**Flat omnidirectional transport robot for swarm experiments**

**Who needs it and why**
- A logistics research group studies how many small floor robots sort parcels together and carry larger goods jointly.
- It builds, opens and changes the robots itself: 20 a year.

**What it does**
- Travels in any direction and spins while it travels.
- Carries a carton parcel on a flat deck and puts it off at a station without help.
- Couples to another robot or a trailer by itself, and tows with all its pull.
- Measures its own travel over the floor, also at full speed.

**Targets**
- Payload 30 kg; structure good for 36 kg.
- Speed 10 m/s.
- Acceleration 5 m/s² with full payload on carpet.
- Parcel stays in place up to 2.5 m/s².
- Radio stop from 10 m/s within 20 m on a smooth floor.
- Deck no higher than 160 mm.
- Turns on the spot inside a 700 mm circle.
- Mass up to 32 kg.

**Where it runs**
- Indoors, with dust and lint.
- Tyre grip 0.72 on the hall's carpet, 0.6 on smooth floors.
- Floors uneven by 2 mm under one wheel, with joints that step 1 mm.
- Vibration 0.02 g²/Hz.

**What it must fit**
- Existing charging docks: two sprung contacts 59 mm apart, 113 mm above the floor; 20 A, ending at 49.2 V.
- Motion-capture cameras that follow flat reflective dots of 24 mm; the heading must be readable.
- Batteries change from above with one hand tool.

**Who makes it**
- A small robot builder with a general workshop, and the usual job shops for castings, machining, sheet metal, mouldings, extrusions, printing, coating and electronics, plus distributors for drive and control parts.

**Design reasoning**

**What the floor allows**

I allow 28 kg for the robot, so 58 kg laden. An acceleration of 5 m/s² takes 58 × 5 = 290 N. Each wheel stands on 58 × 9.81 / 4 = 142 N. Grip, as much as torque, limits pull and braking, so the wheel layout comes first.

**Four wheels in an octagon**

Steered wheels would need eight motors and time to swivel. Omni wheels need one motor each. Three of them would always touch the floor, but in their best direction they push with 1.73 wheel forces: 290 / 1.73 = 168 N a wheel. Four on crossed axles push with 2.83, so 103 N is enough. With wheels 245 mm from the centre, the tipping line lies 173 mm out with four wheels and 122 mm with three. I take four.

A 550 mm square would measure 778 mm over its corners and miss the 700 mm circle. A regular octagon, 550 mm across flats, turns within 595 mm. Four orange faces hide the wheels; the four white faces between them are free for coupling.

**A wheel that never leaves a gap**

The wheel has a radius of 60 mm and two rows of ten rollers, half a pitch apart. Each roller must cover 18° of the rim, which takes 2 × 60 × sin 9° = 18.8 mm. The treads are 19 mm long.

When the robot runs at 10 m/s along an axle, a 10 mm roller radius means 9,550 rpm. On a 5 mm pin that is 2.5 m/s under 142 N, too much for a dry plain bush to last. Each roller therefore runs on two needle bearings on a hardened pin. Milled 7075 discs hold the pins in open slots, and laser-cut retainers close them.

**Direct drive**

10 m/s on a 60 mm radius is 1,590 rpm. The force of 103 N needs 6.2 N m; the motor gives 6.6 N m rated and 10 N m peak, and the margin spins up the wheels and rotors. At 80 rpm/V and 44.4 V it would idle at 3,550 rpm, so speed is in hand. A 3:1 reducer would allow a smaller motor, but it adds a gear stage and play and asks for 4,770 rpm. The 80 mm motor fits under the deck, so I leave the reducer out.

A jaw coupling that grips 20 N m keeps wheel loads off the motor. The shaft runs in a 6002 ball bearing and, next to the wheel, a sealed needle roller bearing NA 4902, with centres 18.5 mm apart. A floor joint of 1 mm at full speed strikes a wheel with an estimated 1 kN. On the outer roller row a second 6002 would then take 3.1 kN, above its static rating of about 2.8 kN, and a larger ball bearing would cut into the holes for the motor's screws. The needle bearing takes 1,000 × 65 / 18.5 = 3.5 kN, and is ordered for at least 8 kN. It sits in a steel sleeve, and the ball bearing holds the shaft both ways. The bracket is milled, with one bore for bearings, encoder and motor.

**Keeping all four wheels down**

Four rigid wheels would rock on an uneven floor. A swing arm would tilt the axle and load one roller row more than the other, so each drive slides upright on two 10 mm posts. Two coil springs give 12.5 N/mm a wheel. A 2 mm rise under one wheel then shifts 12.5 × 2 / 4 = 6 N when empty.

Springs this soft would sink 6 mm under 30 kg. After 2 mm a 90 N/mm rubber buffer joins in, and the laden robot sinks about 2.5 mm. The hard stop comes at 5 mm. A load of 400 N on the outer row puts 400 × 54.5 / (2 × 36) = 303 N on each ball bush, before drive forces; the rating is 1,240 N.

**Putting the parcel off**

A powered roller bed of only 40 mm on top of the walls, which end 133 mm above the floor, would break the height limit. The deck stays passive, and the robot brakes hard enough for the parcel to slide off. The felt is ordered for a friction of 0.3 to 0.35 on carton: the parcel holds to 2.9 m/s² and slides from 3.4 m/s² at the latest.

Toward a white face all four wheels brake, with 0.707 × 0.6 × 9.81 = 4.2 m/s². From 4 m/s the robot stops in 1.9 m and the parcel needs 2.3 m, so its middle passes the edge 275 mm away.

**Coupling**

A hook would need an actuator and close alignment. Each white face has a holding magnet rated at 1,000 N, against a peak pull of 4 × 10 / 0.06 × 0.707 = 471 N. Rubber washers let it lie flat on its partner. A rib and a groove beside it key two robots together. A folded bracket takes the pull to base and deck.

**Frame and processes for 20 a year**

Base and deck are 3 mm 6061 plates, laser-cut. Folded 5052 wells and brackets join them, and the wells pass the deck load to the springs. Walls, guards and the power carrier are printed in PA12, which suits their shapes without tooling. The orange panels are laser-cut ABS. Only the treads, 1,600 a year, justify a mould. Shafts, sleeves, hubs, cores and posts are turned.

**Power, stop and sensing**

The dock's 49.2 V is 4.1 V a cell for twelve cells. Two such packs of 4.5 Ah hold 400 Wh and sit in opposite quarters for balance. Bus bars and fuses lie on an insulating carrier under a clear cover. A normally open switch keeps the charging pads dead away from the dock.

A two-channel radio receiver drops two run lines, and either alone makes all controllers brake. A stop releases about 0.5 × 58 × 10² = 2.9 kJ; the brake chopper takes 4 kJ.

A floor camera takes 400 images a second, one every 25 mm at full speed, looking down through a ring of LEDs.

**Cables and air**

No cable crosses a turning joint. Motor and encoder leads flex with the 6.5 mm of suspension travel, and combs on the motor guards carry the crossing leads. One fan blows in through the base. Baffles shut the wheel wells, so most of the air leaves through the motors. I estimate 13 m³/h for each, which 100 W of loss warms by about 24 K.

**Assembly and service**

Wheels and drives are built as units. The base lies flat with its clinch studs, and drives, posts, springs, wells and electronics go on from above. The walls slide on from the sides. Fuses, cover, packs and deck follow, and the robot turns over once for 24 screws. A pack change takes eight deck screws and two in each lid, all M5 with a 3 mm key.

**Check against the brief**

- Any direction, with spin: met, by four driven omni wheels.
- Payload 30 kg and structure for 36 kg: met by calculation. Centred, 36 kg puts 157 N on a wheel; right over one wheel it brings near 400 N there, which just reaches the stop. On a 100 mm strip midway between well and standoff, it bends the deck with 353 × 167 / 4 = 14.7 N m, or 98 MPa of the 240 MPa at yield.
- 10 m/s: met by calculation, at 1,590 of the motor's 3,550 rpm.
- 5 m/s² on carpet: missed as a whole. Toward a white face grip just allows 0.707 × 0.72 × 9.81 = 5.0 m/s²; toward an orange one, where two wheels push, 0.72 × 9.81 / 2 = 3.5 m/s². A loose parcel slides before 5 m/s², and the deck has no lashing points. It needs a raised edge within the 20 mm of height left, which drops only at a station or under larger goods, and lashing points for those. What drops the edge, and where straps can hold beside such goods, has to be worked out. The drive program turns a white face forward for hard starts, which are to be tested on the carpet, as grip leaves no margin.
- Parcel stays to 2.5 m/s²: 2.9 by the felt's lower limit; to be tested.
- Unaided unloading: missed by calculation, and possible only toward a white face. With 30 kg at the deck's edge, 102 mm past the tipping line, 30 N m work against the 48 N m that hold the robot down, and braking uses up the rest: the sliding parcel adds 0.35 × 30 × 9.81 × 0.14 = 14 N m, and the robot, at about axle height, 28 × 4.2 × 0.06 = 7 N m. A skid under each white face, near the wall, must catch it; its clearance has to be worked out, and unloading then tested.
- Stop within 20 m: to be tested. Braking takes 17 m toward an orange face, and each 0.1 s of delay adds 1 m, so radio and controllers must react within 0.3 s.
- Deck height: met, 140 mm of 160.
- Turning circle: met, 595 mm of 700.
- Mass up to 32 kg: met; 26 kg is the design figure, and the pieces may add up to 28.2 kg. Edge, lashing points and skids must stay within the 3.8 kg left.
- Towing: met by calculation for a straight pull, 471 N against 1,000 N. A turning pull can pry the magnet off; its hold against that has to be worked out. Coupling by itself: to be tested.
- Own travel measured: to be tested.
- 2 mm unevenness: met; laden, about 50 N of 142 N shifts.
- 1 mm joints at full speed: not shown, and the blow still to be tested; I estimate blows near 1 kN on a wheel. Upright on the outer row, that puts 3.5 kN on the needle bearing, ordered for 8 kN, and 1,000 × 46.5 / 18.5 = 2.5 kN on the ball bearing, rated at about 2.8 kN. Along an axle, though, a 10 mm roller meets the step 26° off upright, and on the trailing wheel the ball bearing would take 1,000 × (0.9 × 46.5 + 0.44 × 50) / 18.5 = 3.45 kN. Unless a closer sum of that blow clears it, the bearings must sit further apart or the ball bearing be a stronger one.
- Vibration, dust and lint: to be tested. Thread locking and the computer's rubber mounts are there for the first, baffles and fan mesh for the second.
- Dock: met in position, and in current for the 30 A switch and fuse; the packs must be ordered for lasting charging at 10 A each. The pads are 20 mm high and sink 2.5 mm under load. Whether the dock's contacts reach them, 3 mm inside the wall's face and 8 mm behind its rib, is to be tested.
- Motion capture: 21 dots placed irregularly; reading the heading is to be tested.
- Battery change with one tool: met, a 3 mm key for twelve screws.
- 20 a year: met; only the treads need a mould.

Dangers that remain: an emergency stop can also throw the parcel off until the deck has its edge, and without power nothing holds the robot on a slope. Holding brakes find no room beside motor, coupling and wheel, and the brief names no slope: the buyer must be asked, as any ramp means making that room. Until then the manual keeps the robot to level floors. Nothing on it sees people, and at 10 m/s it strikes with 2.9 kJ, so the buyer must also say how the hall is closed off. Airflow is an estimate by area.

The model below has no deck edge, lashing points or skids yet. All three must be in before the robot is released.

design.py (build123d, millimetres) builds the pieces and their assembly, and ends with product, the parts list, where each made piece names the folder of its shop programs. Its other words: bodies: what moves as one, the first standing still; joins: how the copies of a body hold; joints: a tree, each at 0 in the pose drawn; flexible: thin and springy; stops: copies that meet at the end of a range; rolls: how it runs on the floor; springs: their two ends; cables: drawn only; order: each copy with the way it comes from, and how far; show: about six seconds of the product at work; along: threaded on before the wire is fixed; bends: pressed aside as the other moves; carries: the load of its use; yearly: how many are made in a year; spec: the ratings, loads, sizes and flows of such a product; drives: what moves each axis; tools: tool points with their payload; tolerances: datums, sizes and fits that matter, by piece. Part 1 of 4:

FILE: design.py
"""An omnidirectional swarm transport robot with four direct wheel drives."""

import math

from build123d import *


# ---------------------------------------------------------------- sizes
# Fasteners: clearance holes, and the holes that inserts and clinch nuts are set in
CLEAR = {3: 3.4, 4: 4.5, 5: 5.5}
PITCH = {3: 0.5, 4: 0.7, 5: 0.8, 8: 1.25}
INSERT_L = {3: 5, 4: 6}
CLINCH_HOLE, FAN_NUT_HOLE = 6.4, 5.4  # M5, M4
LOCK_WASHER_D, LOCK_WASHER_T = 9.2, 1.2  # DIN 127 B M5, pressed flat
STUD_L, FLANGE_T, NUT_ROOM = 15, 4, 6.5  # what stands on the base plate goes over clinch studs, and its nuts go on from above
CHAMFER, SMALL_CHAMFER = 0.5, 0.3  # lead-ins

# Body: a regular octagon
APOTHEM = 275
CORNER_R, WALL_CORNER_R = 4, 10
SKIRT_Z = 13
WALL_H, WALL_T = 120, 4
DECK_T, PAD_T = 3, 4
BASE_Z, BASE_T = 17, 3
BELLY_Z = BASE_Z - BASE_T
DECK_Z = SKIRT_Z + WALL_H
HEIGHT = DECK_Z + DECK_T + PAD_T
INSIDE = APOTHEM - WALL_T
BASE_APOTHEM = INSIDE - 0.5
DECK_SCREW_WHEEL, DECK_SCREW_FACE = 240, 228  # from the centre, behind the orange and the white faces
PAD_HOLE = 12

# Wheel panels, whose teeth mesh with the walls
PANEL_ROOT, PANEL_TIP = 70, 80
TOOTH_PITCH, TOOTH_TIP, TOOTH_FLANK, TOOTH_R = 45, 14, 8, 4
PANEL_GAP = 0.6
PANEL_Z = SKIRT_Z + WALL_H / 2
PANEL_SCREWS = [(x, z) for x in (-PANEL_ROOT, PANEL_ROOT) for z in (-TOOTH_PITCH, TOOTH_PITCH)]
PANEL_SINK = 6.8

# Walls
RIM, LIP_FROM, LIP_TO = 8, 64, 86  # stiffening rims, and the lips behind the panels
WALL_FEET = [(261, -92), (261, 92)]
WALL_BOSS_Z = 88
MAGNET_D, MAGNET_L, MAGNET_Z, MAGNET_PROUD = 60, 34, 62, 1
COIL_D, POLE_D, COIL_DEPTH = 54, 35, 24
MAGNET_BACK = APOTHEM + MAGNET_PROUD - MAGNET_L
# A magnet rocks between two rubber washers: under a side load it stays flat on its partner, and after half a degree the walls bear
CUSHION_D, CUSHION_T, CUSHION_GAP, MAGNET_SLEEVE_D, MAGNET_WASHER_T = 24, 2.4, 2, 11, 2
RIB_Y, RIB_L, RIB_R, RIB_H = 45, 62, 6, 5  # a rib goes 3 mm into the groove of the robot that couples on
CONTACT_W, CONTACT_H, CONTACT_R, CONTACT_SUNK = 16, 20, 2, 3
CONTACT_Y, CONTACT_Z = 29.5, 113
CONTACT_NOSE, CONTACT_FLANGE, CONTACT_FLANGE_H, CONTACT_T, CONTACT_SCREWS = 7, 42, 24, 3, 30
CONTACT_SEAT = APOTHEM - CONTACT_SUNK - CONTACT_NOSE
SWITCH_D, SWITCH_L, SWITCH_THREAD, SWITCH_Y, SWITCH_Z = 19, 37, 16, -95, 113  # on a rear wall
SWITCH_SUNK, SWITCH_RECESS_D, SWITCH_BOSS_D = 2.5, 23, 30  # no coupled robot can press it
SWITCH_SEAT = APOTHEM - SWITCH_SUNK
MARKER_D, MARKER_T = 24, 0.3
FACE_MARKERS = [(2, -54, 116), (2, -94, 68), (2, 81, 30), (3, 77, 113)]  # face, across, height
FACE_MARKERS += [(0, 82, 112), (0, -72, 32), (0, 90, 50), (1, -80, 110), (1, 74, 34), (1, -88, 40)]
SIDE_MARKERS = [(3, -51, 31), (3, 4, 31), (3, 49, 69), (3, 96, 28)]  # drive, across, height
SIDE_MARKERS += [(0, -40, 112), (0, 20, 36), (1, 44, 110), (1, -30, 70), (1, 10, 32), (2, -46, 108), (2, 36, 52)]

# Folded sheet; the inner radius is one thickness
THIN, THICK = 2, 3
BRACKET_W, BRACKET_TOE = 110, 266  # coupling bracket
BRACKET_TOP, BRACKET_TAB_W, BRACKET_SHOULDER = 221, 22, 121  # packs, fuses and computer lift out past its tab
BRACKET_FACE, BRACKET_HOLE = MAGNET_BACK - CUSHION_GAP, MAGNET_SLEEVE_D + 0.5
BRACKET_WEB = BRACKET_FACE - THICK / 2
BRACKET_FEET = [(256, -40), (256, 40)]
WELL_BACK, WELL_FRONT, WELL_SIDE, WELL_TOE = 216, 262, 67, 89  # to the middle of the sheet
WELL_LOW, WELL_HIGH, WELL_RELIEF, WELL_LIFT = 24, 126, 5, 0.5
WELL_FEET, WELL_HOLE = [(241, -80), (241, 80)], 6
WELL_TOP = DECK_Z - WELL_LIFT
BAFFLE_T, BAFFLE_GAP, BAFFLE_FIT, BAFFLE_RIM = 1.2, 1, 0.3, 4
BAFFLE_SCREWS, BAFFLE_BOSS_D = [(-57, 74), (57, 74)], 10  # across, height

# Omni wheel: two rows of rollers, half a pitch apart
WHEEL_R, WHEEL_AT = 60, 245
ROLLERS, ROLLER_AT = 10, 50
# A tread 4 mm thick keeps a wheel under 1 kN over a floor joint of 1 mm at full speed. At the hand-over between the rows,
# one needle bearing takes 670 N of 400 N on the wheel at peak torque, and 1,050 N of that blow; its static rating is 2,080 N.
TREAD_L, CORE_L, CORE_D = 19, 19.5, 12
CORE_GROOVE_D, CORE_GROOVE_W, CORE_GROOVE_Z = 11, 2, 2.5  # the grooves key the tread
PIN_D, PIN_L, PIN_FIT, PIN_CHAMFER = 5, 28, 0.004, 0.5  # h6, hardened: the needles run on it, and the slots shut it in
NEEDLE_BEARING_BORE = 5  # shaft diameter, inside the needles
NEEDLE_BEARING_OD = 9  # outside diameter, once pressed in
NEEDLE_BEARING_L = 9  # width
NEEDLE_BEARING_NEEDLE = 1.5  # needle diameter
NEEDLE_BEARING_N = 10  # needles
NEEDLE_BEARING_WALL = 0.5  # cup wall
CORE_BORE, NEEDLE_SUNK = NEEDLE_BEARING_OD - 0.02, 0.3  # R7, as the drawn cup HK0509 needs in aluminium
THRUST_T = 0.6  # a washer, snug on the pin, shields each bearing and takes the wheel's pull to the spoke; the roller has 0.3 of end play
DISC_R, DISC_T, RETAINER_T = 57, 7, 4
WINDOW_W, WINDOW_ROOT, WINDOW_R, SPOKE_R = 21, 39, 2.5, 1
RETAINER_WINDOW = WINDOW_W + 0.8  # only the milled disc bears on the washers
PIN_SLOT, PIN_SLOT_L, PIN_SLOT_R = PIN_D + 0.06, PIN_L + 1.8, 1.6  # the round corners stop the pin, 3.5 deep in each spoke
WHEEL_SCREW_R, WHEEL_SCREWS, DISC_HOLE, RETAINER_HOLE = 28, 5, 16, 12
HUB_D, HUB_T, SPIGOT_D, SPIGOT_FIT, NOSE_D = 64, 12, 30, 0.04, 19
HUB_END = HUB_T / 2 + DISC_T + RETAINER_T
HUB_RECESS_D, HUB_RECESS = 22, 12
ROLLER_STEP = 360 / ROLLERS

# Wheel shaft and drive bracket, measured from the robot's centre along the axle
BEARING_BORE, BEARING_D, BEARING_W, BEARING_INNER_D = 15, 32, 9, 20.4  # bearing 6002
BEARING_AT, BEARING_END, BEARING_SEAT = 186, 216, BEARING_BORE + 0.005  # the middle of k5
SUPPORT_D, SUPPORT_W, SUPPORT_INNER_D, SUPPORT_INNER_W = 28, 13, 20, 14  # needle roller bearing NA 4902-2RS, next to the wheel
SUPPORT_AT = BEARING_END - SUPPORT_INNER_W
SLEEVE_D, SLEEVE_L = BEARING_D - 0.008, BEARING_END - BEARING_AT - BEARING_W  # the middle of h6
SPACER_L = SUPPORT_AT - BEARING_AT - BEARING_W
CLIP_T, CLIP_GROOVE_D, CLIP_GROOVE_W, END_PLAY = 1.2, 33.7, 1.3, 0.2  # DIN 472 32 x 1.2
GROOVES_AT = (BEARING_AT - END_PLAY - CLIP_GROOVE_W, BEARING_END)
SHAFT_D, SHAFT_FIT, COLLAR_D = 12, 0.02, 19
KEY_B, KEY_DEPTH, KEY_RISE = 4, 2.5, 1.8  # DIN 6885 for a 12 mm shaft
WHEEL_KEY_L, WHEEL_KEY_AT, COUPLING_KEY_L = 20, 228, 10
COUPLING_AT, COUPLING_D, COUPLING_L, COUPLING_HUB, JAW = 163, 30, 35, 11, 36  # jaw coupling, size 14; its hubs clamp 20 N m, and the keys only back them up
COUPLING_KEY = COUPLING_L / 2 - COUPLING_HUB + COUPLING_KEY_L / 2
CLAMP_Y, CLAMP_SEAT, SLIT = -10, -5, 1
SHAFT_FROM, SHAFT_SHOULDER = COUPLING_AT + COUPLING_L / 2 - COUPLING_HUB, COUPLING_AT + COUPLING_L / 2
WASHER_AT, WASHER_T = WHEEL_AT + HUB_END - HUB_RECESS, 2
SHAFT_TO, SHAFT_THREAD = WASHER_AT - 0.5, 12
MOTOR_AT, GAP_FROM, GAP_TO, DRIVE_END = 133, 141, 182, 220
TOWER, DRIVE_LOW, DRIVE_HIGH, GAP_FLOOR = 24, 20, 88, 38
EAR_SIDE, EAR_L, EAR_R, NECK_R = 48.5, 19, 12, 10.5
POCKET_L, POCKET_W, POCKET_DEPTH, POCKET_R = 76, 38, 14, 7
ACCESS_D = 8
BAFFLE_FACE = DRIVE_END + BAFFLE_GAP + BAFFLE_T

# Suspension: each drive slides up and down two posts, so that both rows of rollers meet the same spring
# The empty robot floats on 12.5 N/mm a wheel. A payload of 30 kg sets it on the buffers, and 400 N on a wheel reach the stop.
DROOP, BUMP = 1.5, 5
GUIDE_AT, GUIDE_Y, GUIDE_D = (GAP_TO + DRIVE_END) / 2, 35, 10
GUIDE_SPIGOT_AF, GUIDE_SPIGOT_D, GUIDE_SPIGOT_L, GUIDE_LEAD_IN, GUIDE_PLAY = 7, 8, 2.5, 0.6, 0.25  # a hexagon, across its flats and its turned corners
GUIDES = [(GUIDE_AT, side * GUIDE_Y) for side in (-1, 1)]
BUSH_D, BUSH_L, BUSH_GAP, BUSH_LIP_D = 19, 30, 6, 12  # stroke ball bushes ST10B, whose cages allow 8 mm of travel
BUSH_SEAT, BUSH_DEPTH = BUSH_D + 0.02, 2 * BUSH_L + BUSH_GAP
STOP_D, STOP_L, STOP_FLANGE_D, STOP_FLANGE_T = 12, 12, 18, 1
STAY_Z, STAY_W, STAY_TOE = DRIVE_HIGH + STOP_L + BUMP, 96, 189  # the well's tab, which holds the tops of the posts
GUIDE_L, SPRING_Z = STAY_Z - BASE_Z, DRIVE_HIGH + STOP_FLANGE_T
SPRING_D, SPRING_WIRE, SPRING_COILS, SPRING_FREE, SPRING_L = 15.5, 1.5, 3, 19, STAY_Z - SPRING_Z
DROOP_WASHER_D, DROOP_WASHER_T = 20, DRIVE_LOW - DROOP - BASE_Z

# Motor, encoder and controller
MOTOR_D, MOTOR_L, MOTOR_FLANGE, MOTOR_PILOT, MOTOR_PCD = 80, 72, 10, 3, 45
STATOR_D, STACK_FROM, STACK_L, SLOTS, POLES, AIR_GAP = 68.8, 18, 42, 12, 14, 0.6
MOTOR_SCREW = MOTOR_PCD / 2 * math.sqrt(0.5)
LEAD_AT, LEAD_SIDE, LEAD_Z = MOTOR_AT - MOTOR_FLANGE / 2, 43, (62, 68, 74)
ENCODER_W, ENCODER_T, ENCODER_SPIGOT, ENCODER_LUG = 42, 3, 4.5, (14, 11, 8)  # it is centred in the bore that centres the motor
ENCODER_RING_D, ENCODER_RING_L, ENCODER_RING_AT = 20, 6, GAP_FROM - 4
GUARD_R, GUARD_T, GUARD_FROM, GUARD_TO = MOTOR_D / 2 + 2, 2, 58, 122
CHAMBER_L = 12  # behind the rotor; it narrows at 45 degrees
VENT_AT, VENT_L, VENT_W, VENT_PITCH, MOTOR_VENTS, COMPUTER_VENTS = 68, 36, 7, 10, 7, 2  # slots in the base plate
GUARD_FEET = [(70, GUARD_R + GUARD_T + NUT_ROOM), (115, -GUARD_R - GUARD_T - NUT_ROOM)]
CONTROLLER_AT, CONTROLLER = 130, (56, 70, 19)
CONTROLLER_FEET = [(x, y) for x in (-22, 22) for y in (-29, 29)]
THERMAL_PAD, THERMAL_GAP = (50, 46, 1), 0.8
PHASE_CLAMPS, SUPPLY_CLAMPS = [(-10, 24), (0, 24), (10, 24)], [(-21, -4), (-21, 9)]  # plus, then minus
CLAMP_H = 8

# Floor camera and control board
POST_AF, POST_L, POST_THREAD, POST_AT = 10, 83, 14, 73.5
BRIDGE_Z = BASE_Z + POST_L
BRIDGE_W, BRIDGE_EAR = 90, 18
PROP_L = DECK_Z - BRIDGE_Z - THICK  # the deck's middle rests on four standoffs
BOARD_W, BOARD_T, BOARD_R, BOARD_SCREW, STANDOFF_L = 90, 1.6, 3, 39, 8
BOARD_Z = BRIDGE_Z + THICK + STANDOFF_L
BOARD_HOLE = 3.2
BOARD_PORTS = {"chopper": (0, -31.5), "supply": (0, -22), "contactor": (0, -7), "pack 1": (1, -30), "trigger": (1, -21), "stop": (1, -7),  # edge, across
               "link": (2, -22), "pack 2": (2, -7), "flash": (3, -22), "fan": (3, -7), "charge": (3, 31)}
MAGNET_PORT, CAN_PORT = 8, 20  # on every edge
PEG_D, PEG_AT = 3, 40  # the supply socket's peg
CAMERA_W, CAMERA_H, CAMERA_SCREW, LENS_D, LENS_L = 36, 20, 13, 24, 20
LENS_THREAD, LENS_IN, LENS_OUT = 12, 5, 5  # S-mount, M12 x 0.5: its length inside and outside the camera, focused on the floor
LENS_RING_D, LENS_RING_T = 16, 2  # the lock ring that keeps the focus
VIEW_D, FILTER_THREAD, FILTER_L = 81, 22, 3  # the light ring and the lens's glass come out through the base
SHROUD_D, SHROUD_BORE, SHROUD_H, SHROUD_ROOF, HOOD_H, HOOD_T = 87, 81, 20, 3, 48, 2
SHROUD_FEET = SHROUD_D / 2 + NUT_ROOM
RING_D, RING_BORE, RING_SCREW_R, RING_PLUG_R = 79, 46, 34, 33
RING_Z = BASE_Z + SHROUD_H - SHROUD_ROOF

# Battery packs
PACK_AT, PACK = 191, (58, 156, 79.5)
PACK_POST, PACK_PLAY = 85, 0.5
TRAY_H, TRAY_TAB_W, TRAY_TAB_L = 24, 24, 188
TRAY_SIDE, TRAY_END = PACK[0] / 2 + PACK_PLAY + THIN / 2, PACK[1] / 2 + PACK_PLAY + THIN / 2
TRAY_STOP_FROM, TRAY_STOP_TO, TRAY_RELIEF = 15, 25, 6
LID_W, LID_WINDOW = 48, (24, 80)
FOAM, FOAM_Y = (40, 24, 5), 56  # squeezed by 30%
TRAY_WINDOW = (44, 130)  # in the base plate
PACK_POLES = (111.5, 122)  # heights of the minus and the plus lead
PACK_SOCKET, PACK_PLUG, PACK_NOSE = 10, (12, 22, 22), (9, 19, 12)

# Power section, behind the charging face
BAR_Z, BAR_T, BAR_R, BAR_W = 104, 3, 2, 14
BAR_TOP = BAR_Z + BAR_T
FUSE_PITCH, FUSE_TAB = 30, 1.2  # MIDI fuses
CONTACTOR_AT, CONTACTOR_D, CONTACTOR_L, CONTACTOR_SPAN = (200, 0), 54, 74, 36
PLUS_AT, INLET_AT = CONTACTOR_AT[0] - CONTACTOR_SPAN / 2, CONTACTOR_AT[0] + CONTACTOR_SPAN / 2  # the minus bar passes between them
CONTACTOR_FEET = [(-24, 23), (24, -23)]
BRANCH_PITCH, FUSE_ROW, SERVICE_LANE = 15, 117, 206
BRANCHES = [BRANCH_PITCH * i for i in (2, 1, 0, -1, -2)]  # controllers 1 and 2, chopper, controllers 4 and 3
RETURN_STUDS = [((152, 47), 180), ((152, 59), 180), ((168, 58), 135)]  # on each arm of the minus bar, with the way that the lug points
TERMINAL_D, TERMINAL_L, TERMINAL_HEAD_D, TERMINAL_HEAD = 7, 8, 10, 1  # a screw clamps lug and bar to the insert's head, with no nylon between
TABLE_Z, TABLE_T, TABLE_FROM, RIB_T, COVER_Z, COVER_T = BAR_Z - TERMINAL_HEAD, 4, 138, 2, 119, 2
# One half of each outline
MINUS_OUTLINE = [(206, 48), (187, 67), (145, 67), (145, 41), (173, 41), (173, 52), (186, 52), (194, 44)]
INLET_OUTLINE = [(INLET_AT + BAR_W / 2, 49.5), (238.5, 63), (228.5, 73), (INLET_AT - BAR_W / 2, 55.5)]
TABLE_OUTLINE = [(229, 48), (243, 62), (203.5, 101.5), (172, 70), (TABLE_FROM, 70)]
COVER_OUTLINE = TABLE_OUTLINE[:2] + [(243, 86), (233, 96), (206, 96), (189, 113), (154, 78), (127, 78)]
BARRIERS = [[(208.5, 0), (208.5, 49), (168, 89.5)], [(191.5, 0), (191.5, 39), (TABLE_FROM + 1, 39)], [(216, 64), (193, 87)], [(227.5, 0), (227.5, 48.5), (235, 56)]]
BARRIERS += [[(TABLE_FROM + 1, t - BRANCH_PITCH / 2), (PLUS_AT - 9, t - BRANCH_PITCH / 2)] for t in BRANCHES[:2]]
CARRIER_LEG, CARRIER_LEGS = 12, [((156, 62), (156, 77)), ((231, 63), (249, 63))]  # each leg, and its stud
COVER_SCREWS = [(180, -45), (180, 45)]
LUG_T, LUG_D, LUG_L = 1.2, 6, 22
HEAVY_LUG_T, HEAVY_LUG_D, HEAVY_LUG_L = 2, 9, 28
BOOT_FROM, BOOT_LAP, BOOT_T = 13, 2, 0.6  # shrunk over a battery lug's barrel and its lead
THIN_LUG_T, THIN_LUG_D, THIN_LUG_L = 0.8, 4, 17
CHOPPER_AT, CHOPPER = (194, 52), (52, 44, 36)
CONVERTER_AT, CONVERTER = (191, 86), (48, 22, 60)
CHARGER_AT, CHARGER = (241, -85), (26, 28, 20)  # the charge switch
FAN_AT, FAN_W, FAN_T, FAN_PITCH, FAN_BORE, FAN_HUB, FAN_SCREW, MESH_T = (194, -60), 60, 38, 50, 57, 31, 45, 1

# Computer and radios, opposite the power section
COMPUTER_AT, COMPUTER = 191, (58, 104, 88)
BUFFER_D, BUFFER_H, BUFFER_PLATE, BUFFER_STUD, BUFFER_NUT, BUFFER_BUSH = 15, 15, 1.5, 10, 4, 6.24
BUFFERS = [(x, y) for x in (-21, 21) for y in (-40, 40)]
BUFFER_BASE_STUD = 6
COMPUTER_PORTS, COMPUTER_PORT_Z = (-24, -8, 8, 24), 76  # camera, supply, control board, radio
RADIO_AT, RADIO = (203, 72), (50, 22, 62)
RECEIVER_AT, RECEIVER = (203, -70), (50, 22, 60)
ANTENNA, ANTENNA_Y, ANTENNA_Z = (1.6, 16, 70), (72, 98), 72

# Plugs: each kind has a nose of its own, wide and high, so that it latches in no other socket
PLUG_NOSES = {"Signal plug": (5, 5), "Supply plug": (7, 4.5), "CAN plug": (8, 4), "Encoder plug": (10, 3.5), "Stop plug": (14, 3), "USB plug": (8.25, 2.4)}
PLUG_NOSE, PLUG_L, PLUG_GRIP = 5, 7, 0.015
USB_NOSE, USB_GRIP = 6.65, (12, 6.4, 22)  # USB Type-C

# Cables, their ways and what holds them
PACK_LEAD, DRIVE_LEAD, CHARGE_LEAD, LOGIC_LEAD, SUPPLY_CABLE, SIGNAL_CABLE, THIN_CABLE = 8, 5, 4, 3, 4, 3, 2
PORT_Z = BOARD_Z + BOARD_T + 2.4
LANES, LANE_Z = (79, 88, 97, 106), 122  # the drive rail crosses the motors, over the signal cables
COMB_AT, COMB = sum(LANES) / len(LANES), (41, 26, 26)
PACK_LANES, SWITCH_LANES, SWITCH_LANE_Z = (173, 190), (199, 204), 122  # along a well's back
HOLDER_T, HOLDER_SCREWS, HOLDER_DRIVES = 9, (115, 123), (0, 3)
HOLDER_OUTLINE = [(166, 104), (184, 104), (184, 110), (WELL_BACK - THIN / 2, 110), (WELL_BACK - THIN / 2, 128), (183, 128), (183, 117), (166, 117)]
CLIP_FOOT, CLIP_H, CLIP_Y = 14, 6, -47  # adhesive clips; the cable lies CLIP_H off the face

UP = (Align.CENTER, Align.CENTER, Align.MIN)
DOWN = (Align.CENTER, Align.CENTER, Align.MAX)

# ---------------------------------------------------------------- places
SIDES = range(4)
FLIP = Rot(180, 0, 0)
OUTWARD = Rot(0, 90, 0)  # turns z to +x
INWARD = Rot(0, -90, 0)
DRIVE = [Rot(0, 0, 90 * k) for k in SIDES]  # x runs out through an orange panel
FACE = [Rot(0, 0, 45 + 90 * k) for k in SIDES]  # x runs out through a white face
SWITCH_FACE, COMPUTER_FACE, POWER_FACE = FACE[0], FACE[1], FACE[3]
AXLE = [drive * Pos(0, 0, WHEEL_R) * OUTWARD for drive in DRIVE]  # z runs along the axle, x to the floor
WHEEL = [axle * Pos(0, 0, WHEEL_AT) for axle in AXLE]
ROW_SIDES = (Location(), FLIP * Rot(0, 0, ROLLER_STEP / 2))
ROW = [wheel * side * Pos(0, 0, HUB_T / 2) for wheel in WHEEL for side in ROW_SIDES]
ROLLER = [row * Rot(0, 0, ROLLER_STEP * i) * Pos(ROLLER_AT, 0, DISC_T - PIN_D / 2) * Rot(-90, 0, 0) for row in ROW for i in range(ROLLERS)]
DISC_SCREWS = [Rot(0, 0, ROLLER_STEP / 2 + 360 / WHEEL_SCREWS * i) * Pos(WHEEL_SCREW_R, 0) for i in range(WHEEL_SCREWS)]
DISC_HOLES = [Rot(0, 0, ROLLER_STEP) * screw for screw in DISC_SCREWS]
HUB_TAPS = [(side * screw).position for side in ROW_SIDES for screw in DISC_SCREWS]
MOTOR_SCREWS = [(x, y) for x in (MOTOR_SCREW, -MOTOR_SCREW) for y in (-MOTOR_SCREW, MOTOR_SCREW)]  # the lower pair first
COUPLING_HALVES = (Location(), FLIP)
PANEL_PLANE = Plane((INSIDE, 0, PANEL_Z), x_dir=(0, 1, 0), z_dir=(1, 0, 0))
CONTACTS = [Location(Plane((CONTACT_SEAT, side * CONTACT_Y, CONTACT_Z), x_dir=(0, side, 0), z_dir=(-1, 0, 0))) for side in (-1, 1)]  # plus, minus
CONTACT_HOLES = [(CONTACT_SCREWS / 2, 0), (-CONTACT_SCREWS / 2, 0)]
WALL_BOSSES = [Pos(BRACKET_FACE, y, WALL_BOSS_Z) * INWARD for y in (-RIB_Y, RIB_Y)]
CONTROLLERS = [face * Pos(CONTROLLER_AT, 0, BASE_Z) for face in FACE]
PACKS = [FACE[0] * Pos(PACK_AT, 0, BASE_Z), FACE[2] * Pos(PACK_AT, 0, BASE_Z) * Rot(0, 0, 180)]
POSTS = [face * Pos(POST_AT, 0, BASE_Z) for face in FACE] + [pack * Pos(0, y, THIN) for pack in PACKS for y in (-PACK_POST, PACK_POST)]
DECK_SCREWS = [drive * Pos(DECK_SCREW_WHEEL, 0) for drive in DRIVE] + [face * Pos(DECK_SCREW_FACE, 0) for face in FACE]
BOARD_SCREWS = [drive * Pos(BOARD_SCREW, BOARD_SCREW) for drive in DRIVE]
CAMERA = COMPUTER_FACE * Pos(0, 0, BRIDGE_Z)
CAMERA_SCREWS = [(x, y) for x in (-CAMERA_SCREW, CAMERA_SCREW) for y in (-CAMERA_SCREW, CAMERA_SCREW)]
RING_SCREWS = [Rot(0, 0, 45 + 120 * i) * Pos(RING_SCREW_R, 0) for i in range(3)]
RING_PLUG = FACE[2] * Pos(RING_PLUG_R, 0)
CONTACTOR, CHOPPER_PLACE, CONVERTER_PLACE, CHARGER_PLACE, FAN_PLACE = [POWER_FACE * Pos(*at, BASE_Z) for at in (CONTACTOR_AT, CHOPPER_AT, CONVERTER_AT, CHARGER_AT, FAN_AT)]
RADIO_PLACE, RECEIVER_PLACE = [COMPUTER_FACE * Pos(*at, BASE_Z) for at in (RADIO_AT, RECEIVER_AT)]
COMPUTER_PLACE = COMPUTER_FACE * Pos(COMPUTER_AT, 0, BASE_Z + BUFFER_H)
BUFFER_PLACES = [COMPUTER_PLACE * Pos(x, y) * FLIP for x, y in BUFFERS]
HOLDER_HOLES = [Pos(WELL_BACK - THIN / 2, 0, z) * OUTWARD for z in HOLDER_SCREWS]
BAFFLE_HOLES = [Pos(WELL_BACK + THIN / 2, y, z) * INWARD for y, z in BAFFLE_SCREWS]
CLIPS = [face * Pos(BRACKET_FACE, CLIP_Y, MAGNET_Z) * OUTWARD for face in FACE]
FAN_SCREWS = [FAN_PLACE * Pos(side * FAN_PITCH / 2, side * FAN_PITCH / 2) for side in (-1, 1)]
ENCODERS = [axle * Pos(0, 0, GAP_FROM) for axle in AXLE]


def unit_feet(size):
    """The two holes in a boxed unit's corners."""
    return [(side * (size[0] / 2 - NUT_ROOM), side * (size[1] / 2 - NUT_ROOM)) for side in (-1, 1)]


def mirrored(half):
    """An outline from its half at +y."""
    return half + [(x, -y) for x, y in reversed(half)]


UNITS = [(CHOPPER_PLACE, CHOPPER), (CONVERTER_PLACE, CONVERTER), (CHARGER_PLACE, CHARGER), (RADIO_PLACE, RADIO), (RECEIVER_PLACE, RECEIVER)]

# Clinch studs in the base plate
CONTROLLER_STUDS = [place * Pos(*at) for place in CONTROLLERS for at in CONTROLLER_FEET]
SHROUD_STUDS = [face * Pos(SHROUD_FEET, 0) for face in FACE]
GUARD_STUDS = [drive * Pos(*at) for drive in DRIVE for at in GUARD_FEET]
UNIT_STUDS = [place * Pos(*at) for place, size in UNITS for at in unit_feet(size)] + [CONTACTOR * Pos(*at) for at in CONTACTOR_FEET]
CARRIER_STUDS = [POWER_FACE * Pos(*at) for at in mirrored([stud for leg, stud in CARRIER_LEGS])]
FOOT_STUDS = CONTROLLER_STUDS + SHROUD_STUDS + GUARD_STUDS + UNIT_STUDS + CARRIER_STUDS
WELL_STUDS = [drive * Pos(*at) for drive in DRIVE for at in WELL_FEET]

# Screws that come up through the base plate, when the deck is on and holds everything
GUIDE_FEET = [drive * Pos(*at) for drive in DRIVE for at in GUIDES]
BRACKET_SCREWS = [face * Pos(*at) for face in FACE for at in BRACKET_FEET]
WALL_SCREWS = [face * Pos(*at) for face in FACE for at in WALL_FEET]

# Sockets of the bought units, each with its plug and in its unit's coordinates; z points out of the socket
SIDEWAYS, TURNED = Rot(-90, 0, 0), Rot(0, 0, 90)  # the first turns z to +y
ENCODER_SOCKETS = [("Encoder plug", Pos(0, ENCODER_W / 2 + ENCODER_LUG[1], ENCODER_LUG[2] / 2) * SIDEWAYS)]
CONTROLLER_SOCKETS = [("CAN plug", Pos(-21, -16, CONTROLLER[2])), ("Encoder plug", Pos(6, -28, CONTROLLER[2]))]
CAMERA_SOCKETS = [(plug, Rot(0, 0, turn) * Pos(CAMERA_W / 2, 0, -CAMERA_H / 2) * OUTWARD * TURNED) for plug, turn in (("USB plug", 0), ("Signal plug", -90))]  # data, trigger
COMPUTER_SOCKETS = [(f"{plug} plug", Pos(-COMPUTER[0] / 2, y, COMPUTER_PORT_Z) * INWARD * TURNED) for plug, y in zip(("USB", "Supply", "Signal", "USB"), COMPUTER_PORTS)]
CONVERTER_SOCKETS = [("Supply plug", Pos(x, 6, CONVERTER[2])) for x in (-17, -6)]  # to the control board, to the computer
RADIO_SOCKETS = [("USB plug", Pos(-RADIO[0] / 2, 6.5, 44) * INWARD)]
RECEIVER_SOCKETS = [("Stop plug", Pos(0, 0, RECEIVER[2]))]
CHARGER_SOCKETS = [("Signal plug", Pos(6.5, -CHARGER[1] / 2, 13) * Rot(90, 0, 0))]  # the packs' second thermistors, and minus
PACK_PLUG_Z = sum(PACK_POLES) / 2 - BASE_Z - THIN
PACK_OUTLET = Pos(0, -PACK_SOCKET, PACK_PLUG_Z) * Rot(90, 0, 0)
PACK_SOCKETS = [("Signal plug", Pos(0, PACK_SOCKET, PACK_PLUG_Z) * SIDEWAYS)]  # two thermistors with one return
SOCKETS = {f"Encoder-{k + 1}": (ENCODERS[k], ENCODER_SOCKETS) for k in SIDES} | {f"Motor controller-{k + 1}": (CONTROLLERS[k], CONTROLLER_SOCKETS) for k in SIDES}
SOCKETS |= {"Floor camera-1": (CAMERA, CAMERA_SOCKETS), "Computer-1": (COMPUTER_PLACE, COMPUTER_SOCKETS), "Converter-1": (CONVERTER_PLACE, CONVERTER_SOCKETS),
            "Radio-1": (RADIO_PLACE, RADIO_SOCKETS), "Stop receiver-1": (RECEIVER_PLACE, RECEIVER_SOCKETS), "Charge switch-1": (CHARGER_PLACE, CHARGER_SOCKETS)}
SOCKETS |= {f"Battery pack-{i + 1}": (place * Pos(0, 0, THIN), PACK_SOCKETS) for i, place in enumerate(PACKS)}
PLUGS = {kind: [(host, place * socket) for host, (place, sockets) in SOCKETS.items() for plug, socket in sockets if plug == kind] for kind in PLUG_NOSES}
# Chopper, converter and contactor have flying leads, which leave by sleeves; the charge switch's clamps lie in the open
CHOPPER_SLEEVES, CONVERTER_SLEEVES, CHARGER_CLAMPS = [(-18, -2), (-18, 10)], [(6, 4), (2, -5)], [(7, -8), (-7, 8)]
COIL_SLEEVE = Pos(-CONTACTOR_D / 2 - 3, 0, 66) * INWARD
CUT_OUT_SLEEVE = Pos(-CHOPPER[0] / 2 - 3, -4, 28) * INWARD
RADIO_JACKS = [(18, -6.5), (6, 4)]


def beside(u, v, side):
    """A place behind the charging face, u along the drive on that side and v from its axle; it points at that drive."""
    return Location(((u + v) / math.sqrt(2), side * (u - v) / math.sqrt(2)), side * 135)


def far_end(fuse):
    return fuse * Pos(FUSE_PITCH, 0)


def on_bar(place, lift=0):
    return POWER_FACE * Pos(0, 0, BAR_TOP + lift) * place


# Terminals, in the power carrier's plan; first the side of pack 1, then that of pack 2
BRANCH_FUSES = [Location((PLUS_AT, t), 180) for t in BRANCHES]  # the middle one is screwed to the contactor
PACK_FUSES = [beside(PACK_LANES[1], FUSE_ROW, side) for side in (1, -1)]
LOGIC_FUSE, CHARGE_FUSE = [beside(SERVICE_LANE, FUSE_ROW, side) for side in (1, -1)]
INLET_FUSES = PACK_FUSES + [LOGIC_FUSE, CHARGE_FUSE]
RETURNS = [Location((d, side * t), side * turn) for side in (1, -1) for (d, t), turn in RETURN_STUDS]
PACK_RETURNS = [beside(PACK_LANES[0], FUSE_ROW - FUSE_PITCH + 1, side) for side in (1, -1)]
BAR_TERMINALS = BRANCH_FUSES[:2] + BRANCH_FUSES[3:] + INLET_FUSES + RETURNS + PACK_RETURNS
FUSE_TERMINALS = [far_end(fuse) for fuse in BRANCH_FUSES + INLET_FUSES]
BRANCH_LUGS, RETURN_LUGS = [on_bar(far_end(fuse), FUSE_TAB) for fuse in BRANCH_FUSES], [on_bar(place) for place in RETURNS]
CHARGE_LUG = on_bar(far_end(CHARGE_FUSE), FUSE_TAB) * Rot(0, 0, 122)
LUGS = BRANCH_LUGS + RETURN_LUGS + [CHARGE_LUG]
THIN_LUGS = [on_bar(far_end(LOGIC_FUSE), FUSE_TAB), RETURN_LUGS[1] * Pos(0, 0, LUG_T) * Rot(0, 0, -55)]
HEAVY_LUGS = [lug for minus, fuse in zip(PACK_RETURNS, PACK_FUSES) for lug in (on_bar(minus), on_bar(far_end(fuse), FUSE_TAB))]
CONTACT_LUGS = [POWER_FACE * contact * Pos(*CONTACT_HOLES[0], CONTACT_T) for contact in CONTACTS]
TERMINAL_SCREWS = [lug * Pos(0, 0, LUG_T) for lug in LUGS if lug is not RETURN_LUGS[1]] + [lug * Pos(0, 0, THIN_LUG_T) for lug in THIN_LUGS]
TERMINAL_SCREWS += [lug * Pos(0, 0, HEAVY_LUG_T) for lug in HEAVY_LUGS] + [on_bar(fuse, FUSE_TAB) for fuse in BRANCH_FUSES + INLET_FUSES] + [on_bar(Pos(INLET_AT, 0))]


def at_height(place, z):
    """Straight above or below a place."""
    return Pos(place.position.X, place.position.Y, z)


def plan(places):
    return [(place.position.X, place.position.Y) for place in places]


# ---------------------------------------------------------------- outlines that pieces share
def octagon(apothem, radius=CORNER_R):
    with BuildSketch() as outline:
        RegularPolygon(apothem, 8, major_radius=False, rotation=22.5)
        fillet(outline.vertices(), radius)
    return outline.sketch


def ring_of(outer, inner):
    """The band between two octagons."""
    return octagon(outer, WALL_CORNER_R) - octagon(inner, WALL_CORNER_R - WALL_T)


def panel_outline(grow=0):
    half = TOOTH_TIP / 2
    tooth = [(PANEL_ROOT, -half - TOOTH_FLANK), (PANEL_TIP, -half), (PANEL_TIP, half), (PANEL_ROOT, half + TOOTH_FLANK)]
    edge = [(x, y + i * TOOTH_PITCH) for i in (-1, 0, 1) for x, y in tooth]
    with BuildSketch() as outline:
        Polygon(*edge, *[(-x, -y) for x, y in edge], align=None)
        fillet(outline.vertices().filter_by(lambda v: abs(v.Y) < WALL_H / 2 - 1), TOOTH_R)
        if grow:
            offset(amount=grow)
    return outline.sketch


def folded(points, thickness):
    """The section of a folded sheet, from the corners of its middle line."""
    with BuildSketch() as section:
        with BuildLine():
            FilletPolyline(*points, radius=1.5 * thickness)
            offset(amount=thickness / 2, kind=Kind.ARC, side=Side.BOTH)
        make_face()
        for end, before in ((points[0], points[1]), (points[-1], points[-2])):  # square ends
            with Locations(Location(end, math.degrees(math.atan2(end[1] - before[1], end[0] - before[0])))):
                Rectangle(thickness, 2 * thickness, align=(Align.MIN, Align.CENTER), mode=Mode.SUBTRACT)
    return section.sketch


def star(window=WINDOW_W, hole=DISC_HOLE):
    """A row's spokes, with a window for each roller."""
    with BuildSketch() as outline:
        Circle(DISC_R)
        with PolarLocations(WINDOW_ROOT, ROLLERS):
            RectangleRounded(WHEEL_R / 2, window, WINDOW_R, align=(Align.MIN, Align.CENTER), mode=Mode.SUBTRACT)
        fillet(outline.vertices().filter_by(lambda v: math.hypot(v.X, v.Y) > DISC_R - 0.1), SPOKE_R)
        with Locations(*DISC_SCREWS):
            Circle(CLEAR[4] / 2, mode=Mode.SUBTRACT)
        with Locations(*DISC_HOLES):
            Circle(hole / 2, mode=Mode.SUBTRACT)
    return outline.sketch


def hexagon(flats, radius=0):
    with BuildSketch() as outline:
        RegularPolygon(flats / 2, 6, major_radius=False)
        if radius:
            fillet(outline.vertices(), radius)
    return outline.sketch


def turned(*profile):
    """A round body about z, from its (radius, z) corners."""
    with BuildPart() as body:
        with BuildSketch(Plane.XZ):
            Polygon(*profile, align=None)
        revolve(axis=Axis.Z)
    return body.part


def capsule(radius, length):
    with BuildPart() as body:
        with BuildSketch(Plane.YZ):
            SlotOverall(length, 2 * radius, rotation=90)
            Rectangle(2 * radius, 2 * length, align=(Align.MAX, Align.CENTER), mode=Mode.SUBTRACT)
        revolve(axis=Axis.Z)
    return body.part


def insert_hole(size):
    """The hole for a heat-set insert, down from z = 0, with room for the screw's tip."""
    return turned((0, 0), ((size + 1) / 2, 0), ((size + 1) / 2, -INSERT_L[size] - 2), (0, -INSERT_L[size] - 2))


def keyhole(cable, depth):
    """A seat for a cable, which is pushed in through a narrower mouth from +y."""
    with BuildSketch() as seat:
        Circle(cable / 2 + 0.2)
        Rectangle(0.8 * cable, depth, align=(Align.CENTER, Align.MIN))
    return seat.sketch


# ---------------------------------------------------------------- made pieces: the body
def make_base_plate():
    guide_socket = hexagon(GUIDE_SPIGOT_AF + GUIDE_PLAY, 0.5)
    with BuildPart() as base:
        with BuildSketch() as outline:
            add(octagon(BASE_APOTHEM))
            with PolarLocations(BAFFLE_FACE + BAFFLE_FIT, 4):
                RectangleRounded(WHEEL_R + 10, 96, 4, align=(Align.MIN, Align.CENTER), mode=Mode.SUBTRACT)  # wheel slots
            Circle(VIEW_D / 2, mode=Mode.SUBTRACT)
            with Locations(*plan([FAN_PLACE])):  # the air comes in here
                Circle(FAN_BORE / 2, mode=Mode.SUBTRACT)
            for places, count in (([drive * Pos(VENT_AT, 0) for drive in DRIVE], MOTOR_VENTS), ([COMPUTER_FACE * Pos(COMPUTER_AT, 0)], COMPUTER_VENTS)):
                with Locations(*places):
                    with GridLocations(0, VENT_PITCH, 1, count):
                        SlotOverall(VENT_L, VENT_W, mode=Mode.SUBTRACT)  # and leaves behind the rotors and under the computer
            with Locations(*[pack * Pos(0, 0, -BASE_Z) for pack in PACKS]):
                RectangleRounded(*TRAY_WINDOW, 6, mode=Mode.SUBTRACT)
            for places, diameter in ((FOOT_STUDS + BUFFER_PLACES, 4), (WELL_STUDS + POSTS, 5), (FAN_SCREWS, FAN_NUT_HOLE), (WALL_SCREWS, CLEAR[4]), (BRACKET_SCREWS, CLEAR[5])):
                with Locations(*plan(places)):
                    Circle(diameter / 2, mode=Mode.SUBTRACT)
            with Locations(*GUIDE_FEET):
                add(guide_socket, mode=Mode.SUBTRACT)
        extrude(amount=BASE_T)
    return base.part


def deck_layer(thickness, hole):
    with BuildPart() as layer:
        with BuildSketch():
            add(octagon(APOTHEM))
            with Locations(*plan(DECK_SCREWS)):
                Circle(hole / 2, mode=Mode.SUBTRACT)
        extrude(amount=thickness)
    return layer.part


def make_deck_plate():
    return deck_layer(DECK_T, CLEAR[5] + 1)  # the holes take up the scatter of eight folded brackets


def make_deck_pad():
    """Pressed, singed felt, ordered for a friction of 0.3 to 0.35 on carton. A loose parcel stays on at 2.5 m/s2, and slides from 3.4 m/s2 at the latest."""
    return deck_layer(PAD_T, PAD_HOLE)  # the screw heads lie below its face


def make_wheel_panel():
    with BuildPart() as panel:
        extrude(panel_outline(), amount=WALL_T)
        with Locations(*[(x, y, WALL_T) for x, y in PANEL_SCREWS]):
            CounterSinkHole(CLEAR[3] / 2, PANEL_SINK / 2, counter_sink_angle=90)
    return panel.part


def make_wall():
    """A white face with its two wings; x points outward from the robot's centre."""
    wings = [Rot(0, 0, 45), Rot(0, 0, -45)]
    with BuildPart() as wall:
        extrude(Pos(0, 0, SKIRT_Z) * ring_of(APOTHEM, INSIDE), amount=WALL_H)
        for z in (BASE_Z, DECK_Z - WALL_T):
            extrude(Pos(0, 0, z) * ring_of(APOTHEM - 1, INSIDE - RIM), amount=WALL_T)
        with Locations(*wings):
            with Locations((INSIDE - RIM, 0, BASE_Z)):
                Box(RIM + 1, 2 * LIP_TO, DECK_Z - BASE_Z, align=(Align.MIN, Align.CENTER, Align.MIN))
        with BuildSketch():
            Polygon((0, 0), (2 * APOTHEM, -2 * APOTHEM), (2 * APOTHEM, 2 * APOTHEM), align=None)
        extrude(amount=HEIGHT, mode=Mode.INTERSECT)
        for wing in wings:  # the panel's bed, and the opening for the wheel
            extrude(wing * (PANEL_PLANE * panel_outline(PANEL_GAP)), amount=2 * WALL_T, mode=Mode.SUBTRACT)
            with Locations(wing * PANEL_PLANE.location):
                Box(2 * LIP_FROM, 2 * WALL_H, 4 * RIM, mode=Mode.SUBTRACT)
                with Locations(*PANEL_SCREWS):
                    add(insert_hole(3), mode=Mode.SUBTRACT)
        with Locations((INSIDE, 0, BASE_Z)):  # room for the coupling bracket's foot
            Box(2 * RIM, BRACKET_W + 4, 2 * WALL_T, align=(Align.MAX, Align.CENTER, Align.MIN), mode=Mode.SUBTRACT)
        with BuildSketch(Plane.YZ.offset(INSIDE)):  # backing for rib and groove
            with Locations((-RIB_Y, MAGNET_Z), (RIB_Y, MAGNET_Z)):
                SlotOverall(RIB_L + 8, 2 * RIB_R + 8, rotation=90)
        extrude(amount=-WALL_T)
        with Locations(*WALL_BOSSES):
            Cylinder(5, INSIDE - BRACKET_FACE - 1, align=DOWN)
            add(insert_hole(4), mode=Mode.SUBTRACT)
        with Locations(*[(x, y, BASE_Z) for x, y in WALL_FEET]):
            Cylinder(6, 11, align=UP)
            Box(INSIDE - WALL_FEET[0][0] + 1, 12, 11, align=(Align.MIN, Align.CENTER, Align.MIN))
            add(FLIP * insert_hole(4), mode=Mode.SUBTRACT)
        with Locations((APOTHEM + RIB_H - RIB_R, RIB_Y, MAGNET_Z)):
            add(capsule(RIB_R, RIB_L))
        with Locations((APOTHEM - RIB_H + RIB_R + 0.5, -RIB_Y, MAGNET_Z)):
            add(capsule(RIB_R + 0.5, RIB_L + 1), mode=Mode.SUBTRACT)
        with Locations(Pos(APOTHEM, 0, MAGNET_Z) * OUTWARD):
            Cylinder(MAGNET_D / 2 + 0.6, 4 * WALL_T, mode=Mode.SUBTRACT)
    return wall.part


def make_charging_wall():
    with BuildPart() as wall:
        add(make_wall())
        with Locations(*CONTACTS):
            Box(CONTACT_FLANGE + 1, CONTACT_FLANGE_H + 2, INSIDE - CONTACT_SEAT + 1, align=DOWN)
            with Locations(*CONTACT_HOLES):
                add(insert_hole(4), mode=Mode.SUBTRACT)
        with BuildSketch(*CONTACTS):
            RectangleRounded(CONTACT_W + 0.6, CONTACT_H + 0.6, CONTACT_R + 0.3)
        extrude(amount=CONTACT_SEAT - APOTHEM, mode=Mode.SUBTRACT)
    return wall.part


def make_switch_wall():
    with BuildPart() as wall:
        add(make_wall())
        with Locations(Pos(SWITCH_SEAT, SWITCH_Y, SWITCH_Z) * OUTWARD):
            Cylinder(SWITCH_BOSS_D / 2, WALL_T, align=DOWN)
            Cylinder(SWITCH_RECESS_D / 2, SWITCH_SUNK, align=UP, mode=Mode.SUBTRACT)
            Cylinder(SWITCH_D / 2 + 0.3, WALL_T, align=DOWN, mode=Mode.SUBTRACT)
    return wall.part


def make_charging_pad():
    with BuildPart() as pad:
        with BuildSketch():
            RectangleRounded(CONTACT_FLANGE, CONTACT_FLANGE_H, CONTACT_R)
            with Locations(*CONTACT_HOLES):
                Circle(CLEAR[4] / 2, mode=Mode.SUBTRACT)
        extrude(amount=CONTACT_T)
        with BuildSketch():
            RectangleRounded(CONTACT_W, CONTACT_H, CONTACT_R)
        extrude(amount=-CONTACT_NOSE)
    return pad.part


BRACKET_LINE = [(BRACKET_TOE, BASE_Z + THICK / 2), (BRACKET_WEB, BASE_Z + THICK / 2), (BRACKET_WEB, DECK_Z - THICK / 2), (BRACKET_TOP, DECK_Z - THICK / 2)]


def make_coupling_bracket():
    """Takes the towing force from the magnet to base and deck."""
    with BuildPart() as bracket:
        extrude(Plane.XZ * folded(BRACKET_LINE, THICK), amount=BRACKET_W / 2, both=True)
        with BuildSketch(Plane.YZ.offset(BRACKET_FACE)):  # all but the tab for the deck is cut away
            with Locations(*[(side * (BRACKET_TAB_W + BRACKET_W) / 2, BRACKET_SHOULDER) for side in (-1, 1)]):
                RectangleRounded(BRACKET_W, WALL_H, THICK, align=(Align.CENTER, Align.MIN))
        extrude(amount=BRACKET_TOP - BRACKET_FACE, mode=Mode.SUBTRACT)
        with BuildSketch(Plane.YZ.offset(BRACKET_FACE)):
            with Locations((0, MAGNET_Z)):
                Circle(BRACKET_HOLE / 2)
            with Locations((-RIB_Y, WALL_BOSS_Z), (RIB_Y, WALL_BOSS_Z)):
                Circle(CLEAR[5] / 2)
        extrude(amount=-THICK, mode=Mode.SUBTRACT)
        with Locations(*[(x, y, BASE_Z) for x, y in BRACKET_FEET], (DECK_SCREW_FACE, 0, DECK_Z - THICK)):
            Cylinder(CLINCH_HOLE / 2, THICK, align=UP, mode=Mode.SUBTRACT)
    return bracket.part


ARCH_W, ARCH_TOP = 2 * EAR_SIDE + 6, STAY_Z + 3 * THIN  # the way for the drive; the tab is folded out of it

def make_wheel_well():
    """Catches what the wheel throws up, and hands the deck's load to the springs."""
    back = WELL_SIDE - WELL_RELIEF
    with BuildPart() as well:
        sides = folded([(WELL_FRONT, -WELL_SIDE), (WELL_BACK, -WELL_SIDE), (WELL_BACK, WELL_SIDE), (WELL_FRONT, WELL_SIDE)], THIN)
        extrude(Pos(0, 0, WELL_LOW) * sides, amount=WELL_HIGH - WELL_LOW, dir=(0, 0, 1))
        roof = folded([(WELL_BACK, BASE_Z + WELL_LIFT), (WELL_BACK, DECK_Z - THIN / 2), (WELL_FRONT, DECK_Z - THIN / 2)], THIN)
        extrude(Plane.XZ * roof, amount=back, both=True)
        for side in (-1, 1):
            foot = folded([(side * WELL_SIDE, WELL_TOP), (side * WELL_SIDE, BASE_Z + THIN / 2), (side * WELL_TOE, BASE_Z + THIN / 2)], THIN)
            extrude(Plane.YZ.offset(WELL_FRONT) * foot, amount=WELL_FRONT - WELL_BACK - WELL_RELIEF, dir=(-1, 0, 0))
        with BuildSketch(Plane.YZ.offset(WELL_BACK)):
            RectangleRounded(ARCH_W, 2 * ARCH_TOP, 1)
            with Locations(*[(0, z) for z in HOLDER_SCREWS], *BAFFLE_SCREWS):
                Circle(CLEAR[3] / 2)
        extrude(amount=THIN, both=True, mode=Mode.SUBTRACT)
        stay = folded([(WELL_BACK, ARCH_TOP), (WELL_BACK, STAY_Z + THIN / 2), (STAY_TOE, STAY_Z + THIN / 2)], THIN)
        extrude(Plane.XZ * stay, amount=STAY_W / 2, both=True)
        with Locations(*[(x, y, BASE_Z) for x, y in WELL_FEET], *[(x, y, STAY_Z) for x, y in GUIDES]):
            Cylinder(WELL_HOLE / 2, THIN, align=UP, mode=Mode.SUBTRACT)  # wide, so that the drive sets its posts upright
        with Locations((DECK_SCREW_WHEEL, 0, DECK_Z - THIN)):
            Cylinder(CLINCH_HOLE / 2, THIN, align=UP, mode=Mode.SUBTRACT)
    return well.part


def make_well_baffle():
    """Shuts the well's arch and corners between bracket and wheel, so that the cooling air goes to the motors and no lint comes in. It goes down over the hub's nose with the well."""
    back, half, low, high = WELL_BACK + THIN / 2, WELL_SIDE - THIN / 2 - BAFFLE_FIT, BASE_Z + BAFFLE_FIT, DECK_Z - THIN - BAFFLE_FIT
    on_back = (Align.MIN, Align.CENTER, Align.MIN)
    with BuildPart() as baffle:
        with Locations((back, 0, low)):
            Box(BAFFLE_FACE - back, 2 * half, high - low, align=on_back)
            fillet(baffle.edges().group_by(Axis.X)[0].sort_by(Axis.Z)[1:], THIN)  # into the well's bends
            Box(BAFFLE_FACE - BAFFLE_T - back, 2 * (half - BAFFLE_RIM), high - low - BAFFLE_RIM, align=on_back, mode=Mode.SUBTRACT)
        with Locations(*BAFFLE_HOLES):
            Cylinder(BAFFLE_BOSS_D / 2, BAFFLE_FACE - back, align=DOWN)
            add(insert_hole(3), mode=Mode.SUBTRACT)
        with BuildSketch(Plane.YZ.offset(back)):
            SlotCenterToCenter(2 * (WHEEL_R + BUMP), NOSE_D + 3, rotation=90)
        extrude(amount=BAFFLE_FACE - back, mode=Mode.SUBTRACT)
    return baffle.part


def make_post():
    with BuildPart() as post:
        with BuildSketch():
            RegularPolygon(POST_AF / 2, 6, major_radius=False)
        extrude(amount=POST_L)
        for end in (Pos(0, 0, POST_L), FLIP):
            with Locations(end):
                add(tapped_hole(5, POST_THREAD), mode=Mode.SUBTRACT)
    return post.part


def tapped_hole(size, depth):
    """A blind thread down from z = 0, with the run-out of its drill."""
    core, drilled = (size - PITCH[size]) / 2, depth + 3 * PITCH[size]
    return turned((0, 0), (size / 2, 0), (size / 2, -depth), (core, -depth), (core, -drilled), (0, -drilled - 0.6 * core))


# ---------------------------------------------------------------- made pieces: wheel and drive
def make_roller_core():
    """Hard anodised: its ends run on the thrust washers."""
    with BuildPart() as core:
        Cylinder(CORE_D / 2, CORE_L)
        with Locations((0, 0, -CORE_GROOVE_Z), (0, 0, CORE_GROOVE_Z)):
            Cylinder(CORE_D, CORE_GROOVE_W, mode=Mode.SUBTRACT)
            Cylinder(CORE_GROOVE_D / 2, CORE_GROOVE_W)
        Cylinder(CORE_BORE / 2, CORE_L, mode=Mode.SUBTRACT)
        chamfer(core.edges().filter_by(GeomType.CIRCLE).group_by(SortBy.RADIUS)[0], SMALL_CHAMFER)  # one press seat for both bearings HK0509
    return core.part


def tread_blank():
    """The crown is an arc of the wheel's own circle."""
    end = math.sqrt(WHEEL_R**2 - (TREAD_L / 2) ** 2) - ROLLER_AT
    with BuildPart() as blank:
        with BuildSketch(Plane.XZ):
            with BuildLine():
                ThreePointArc((end, -TREAD_L / 2), (WHEEL_R - ROLLER_AT, 0), (end, TREAD_L / 2))
                Polyline((end, TREAD_L / 2), (0, TREAD_L / 2), (0, -TREAD_L / 2), (end, -TREAD_L / 2))
            make_face()
        revolve(axis=Axis.Z)
    return blank.part


def make_roller_tread():
    """Polyurethane of 85 Shore A."""
    with BuildPart() as tread:
        add(tread_blank())
        add(make_roller_core(), mode=Mode.SUBTRACT)
        Cylinder(CORE_GROOVE_D / 2, CORE_L, mode=Mode.SUBTRACT)
    return tread.part


def make_wheel_disc():
    """Windows and pin slots have lead-ins of 0.3, which are not drawn"""
    with BuildPart() as disc:
        extrude(star(), amount=DISC_T)
        with BuildSketch(Plane.XY.offset(DISC_T)):
            with PolarLocations(ROLLER_AT, ROLLERS):
                RectangleRounded(PIN_SLOT, PIN_SLOT_L, PIN_SLOT_R)
        extrude(amount=-PIN_D, mode=Mode.SUBTRACT)
        add(turned((0, 0), (SPIGOT_D / 2 + CHAMFER, 0), (SPIGOT_D / 2, CHAMFER), (SPIGOT_D / 2, DISC_T), (0, DISC_T)), mode=Mode.SUBTRACT)
    return disc.part


def make_pin_retainer():
    with BuildPart() as retainer:
        extrude(star(RETAINER_WINDOW, RETAINER_HOLE), amount=RETAINER_T)
        Hole(SPIGOT_D / 2 + 0.2)
    return retainer.part


HUB_NOSE = BEARING_END - WHEEL_AT
SPIGOT_R = (SPIGOT_D - SPIGOT_FIT) / 2


def make_wheel_hub():
    with BuildPart() as hub:
        Cylinder(HUB_D / 2, HUB_T)
        Cylinder(SPIGOT_R, 2 * HUB_END)
        chamfer(hub.edges().group_by(Axis.Z)[0] + hub.edges().group_by(Axis.Z)[-1], CHAMFER)
        Cylinder(NOSE_D / 2, -HUB_NOSE, align=DOWN)  # clamps the outer bearing's inner ring
        with Locations((0, 0, HUB_END)):
            CounterBoreHole(SHAFT_D / 2, HUB_RECESS_D / 2, HUB_RECESS)
        with Locations((0, 0, HUB_NOSE)):
            Cone(SHAFT_D / 2 + CHAMFER, SHAFT_D / 2, CHAMFER, align=UP, mode=Mode.SUBTRACT)
        Box(KEY_B, SHAFT_D / 2 + KEY_RISE, -4 * HUB_NOSE, align=(Align.CENTER, Align.MIN, Align.CENTER), mode=Mode.SUBTRACT)
        with Locations(*HUB_TAPS):
            Cylinder(2, HUB_T, mode=Mode.SUBTRACT)  # M4
    return hub.part


KEYWAY = Pos(0, SHAFT_D / 2 - KEY_DEPTH, 0) * Rot(-90, 0, 0) * Rot(0, 0, 90)  # a key's underside, on a shaft along z
SHAFT_KEYS = [(SHAFT_FROM + COUPLING_KEY_L / 2, COUPLING_KEY_L + KEY_B), (WHEEL_KEY_AT, WHEEL_KEY_L)]  # middle and length; the first runs out at the end
SHAFT_STEPS = [  # diameter, from, to
    (SHAFT_D - SHAFT_FIT, SHAFT_FROM, SHAFT_SHOULDER),
    (COLLAR_D, SHAFT_SHOULDER, BEARING_AT),
    (BEARING_SEAT, BEARING_AT, BEARING_END - 0.5),
    (SHAFT_D - SHAFT_FIT, BEARING_END - 0.5, SHAFT_TO),
]


def make_wheel_shaft():
    """Its z is measured from the robot's centre. The 15 mm seat is k5; the wheel's hub clamps both bearings' inner rings and their spacer against the collar."""
    with BuildPart() as shaft:
        for diameter, start, end in SHAFT_STEPS:
            with Locations((0, 0, start)):
                Cylinder(diameter / 2, end - start, align=UP)
        rims = shaft.edges().filter_by(GeomType.CIRCLE).group_by(Axis.Z)
        chamfer([rims[i].sort_by(SortBy.RADIUS)[-1] for i in (0, 1, -2, -1)], SMALL_CHAMFER)
        for middle, length in SHAFT_KEYS:
            with BuildSketch(Pos(0, 0, middle) * KEYWAY):
                SlotOverall(length, KEY_B)
            extrude(amount=2 * KEY_B, mode=Mode.SUBTRACT)
        with Locations((0, 0, SHAFT_TO)):
            add(tapped_hole(5, SHAFT_THREAD), mode=Mode.SUBTRACT)
    return shaft.part


def make_bearing_sleeve():
    """It carries the needle bearing in the bracket's bore, and keeps the ball bearing's outer ring from moving outward."""
    with BuildPart() as tube:
        Cylinder(SLEEVE_D / 2, SLEEVE_L, align=UP)
        Cylinder(SUPPORT_D / 2, SLEEVE_L, align=UP, mode=Mode.SUBTRACT)
        chamfer(tube.edges().filter_by(GeomType.CIRCLE), SMALL_CHAMFER)
    return tube.part


def drive_outline():
    ear = [(GUIDE_AT + side * EAR_L / 2, EAR_SIDE) for side in (1, -1)]
    with BuildSketch() as outline:
        Polygon(*mirrored([(DRIVE_END, TOWER), *ear, (GAP_TO, TOWER), (MOTOR_AT, TOWER)]), align=None)
        fillet(outline.vertices().filter_by(lambda v: abs(v.Y) > EAR_SIDE - 1), EAR_R)
        fillet(outline.vertices().filter_by(lambda v: abs(v.X - GAP_TO) < 0.1), NECK_R)
    return outline.sketch
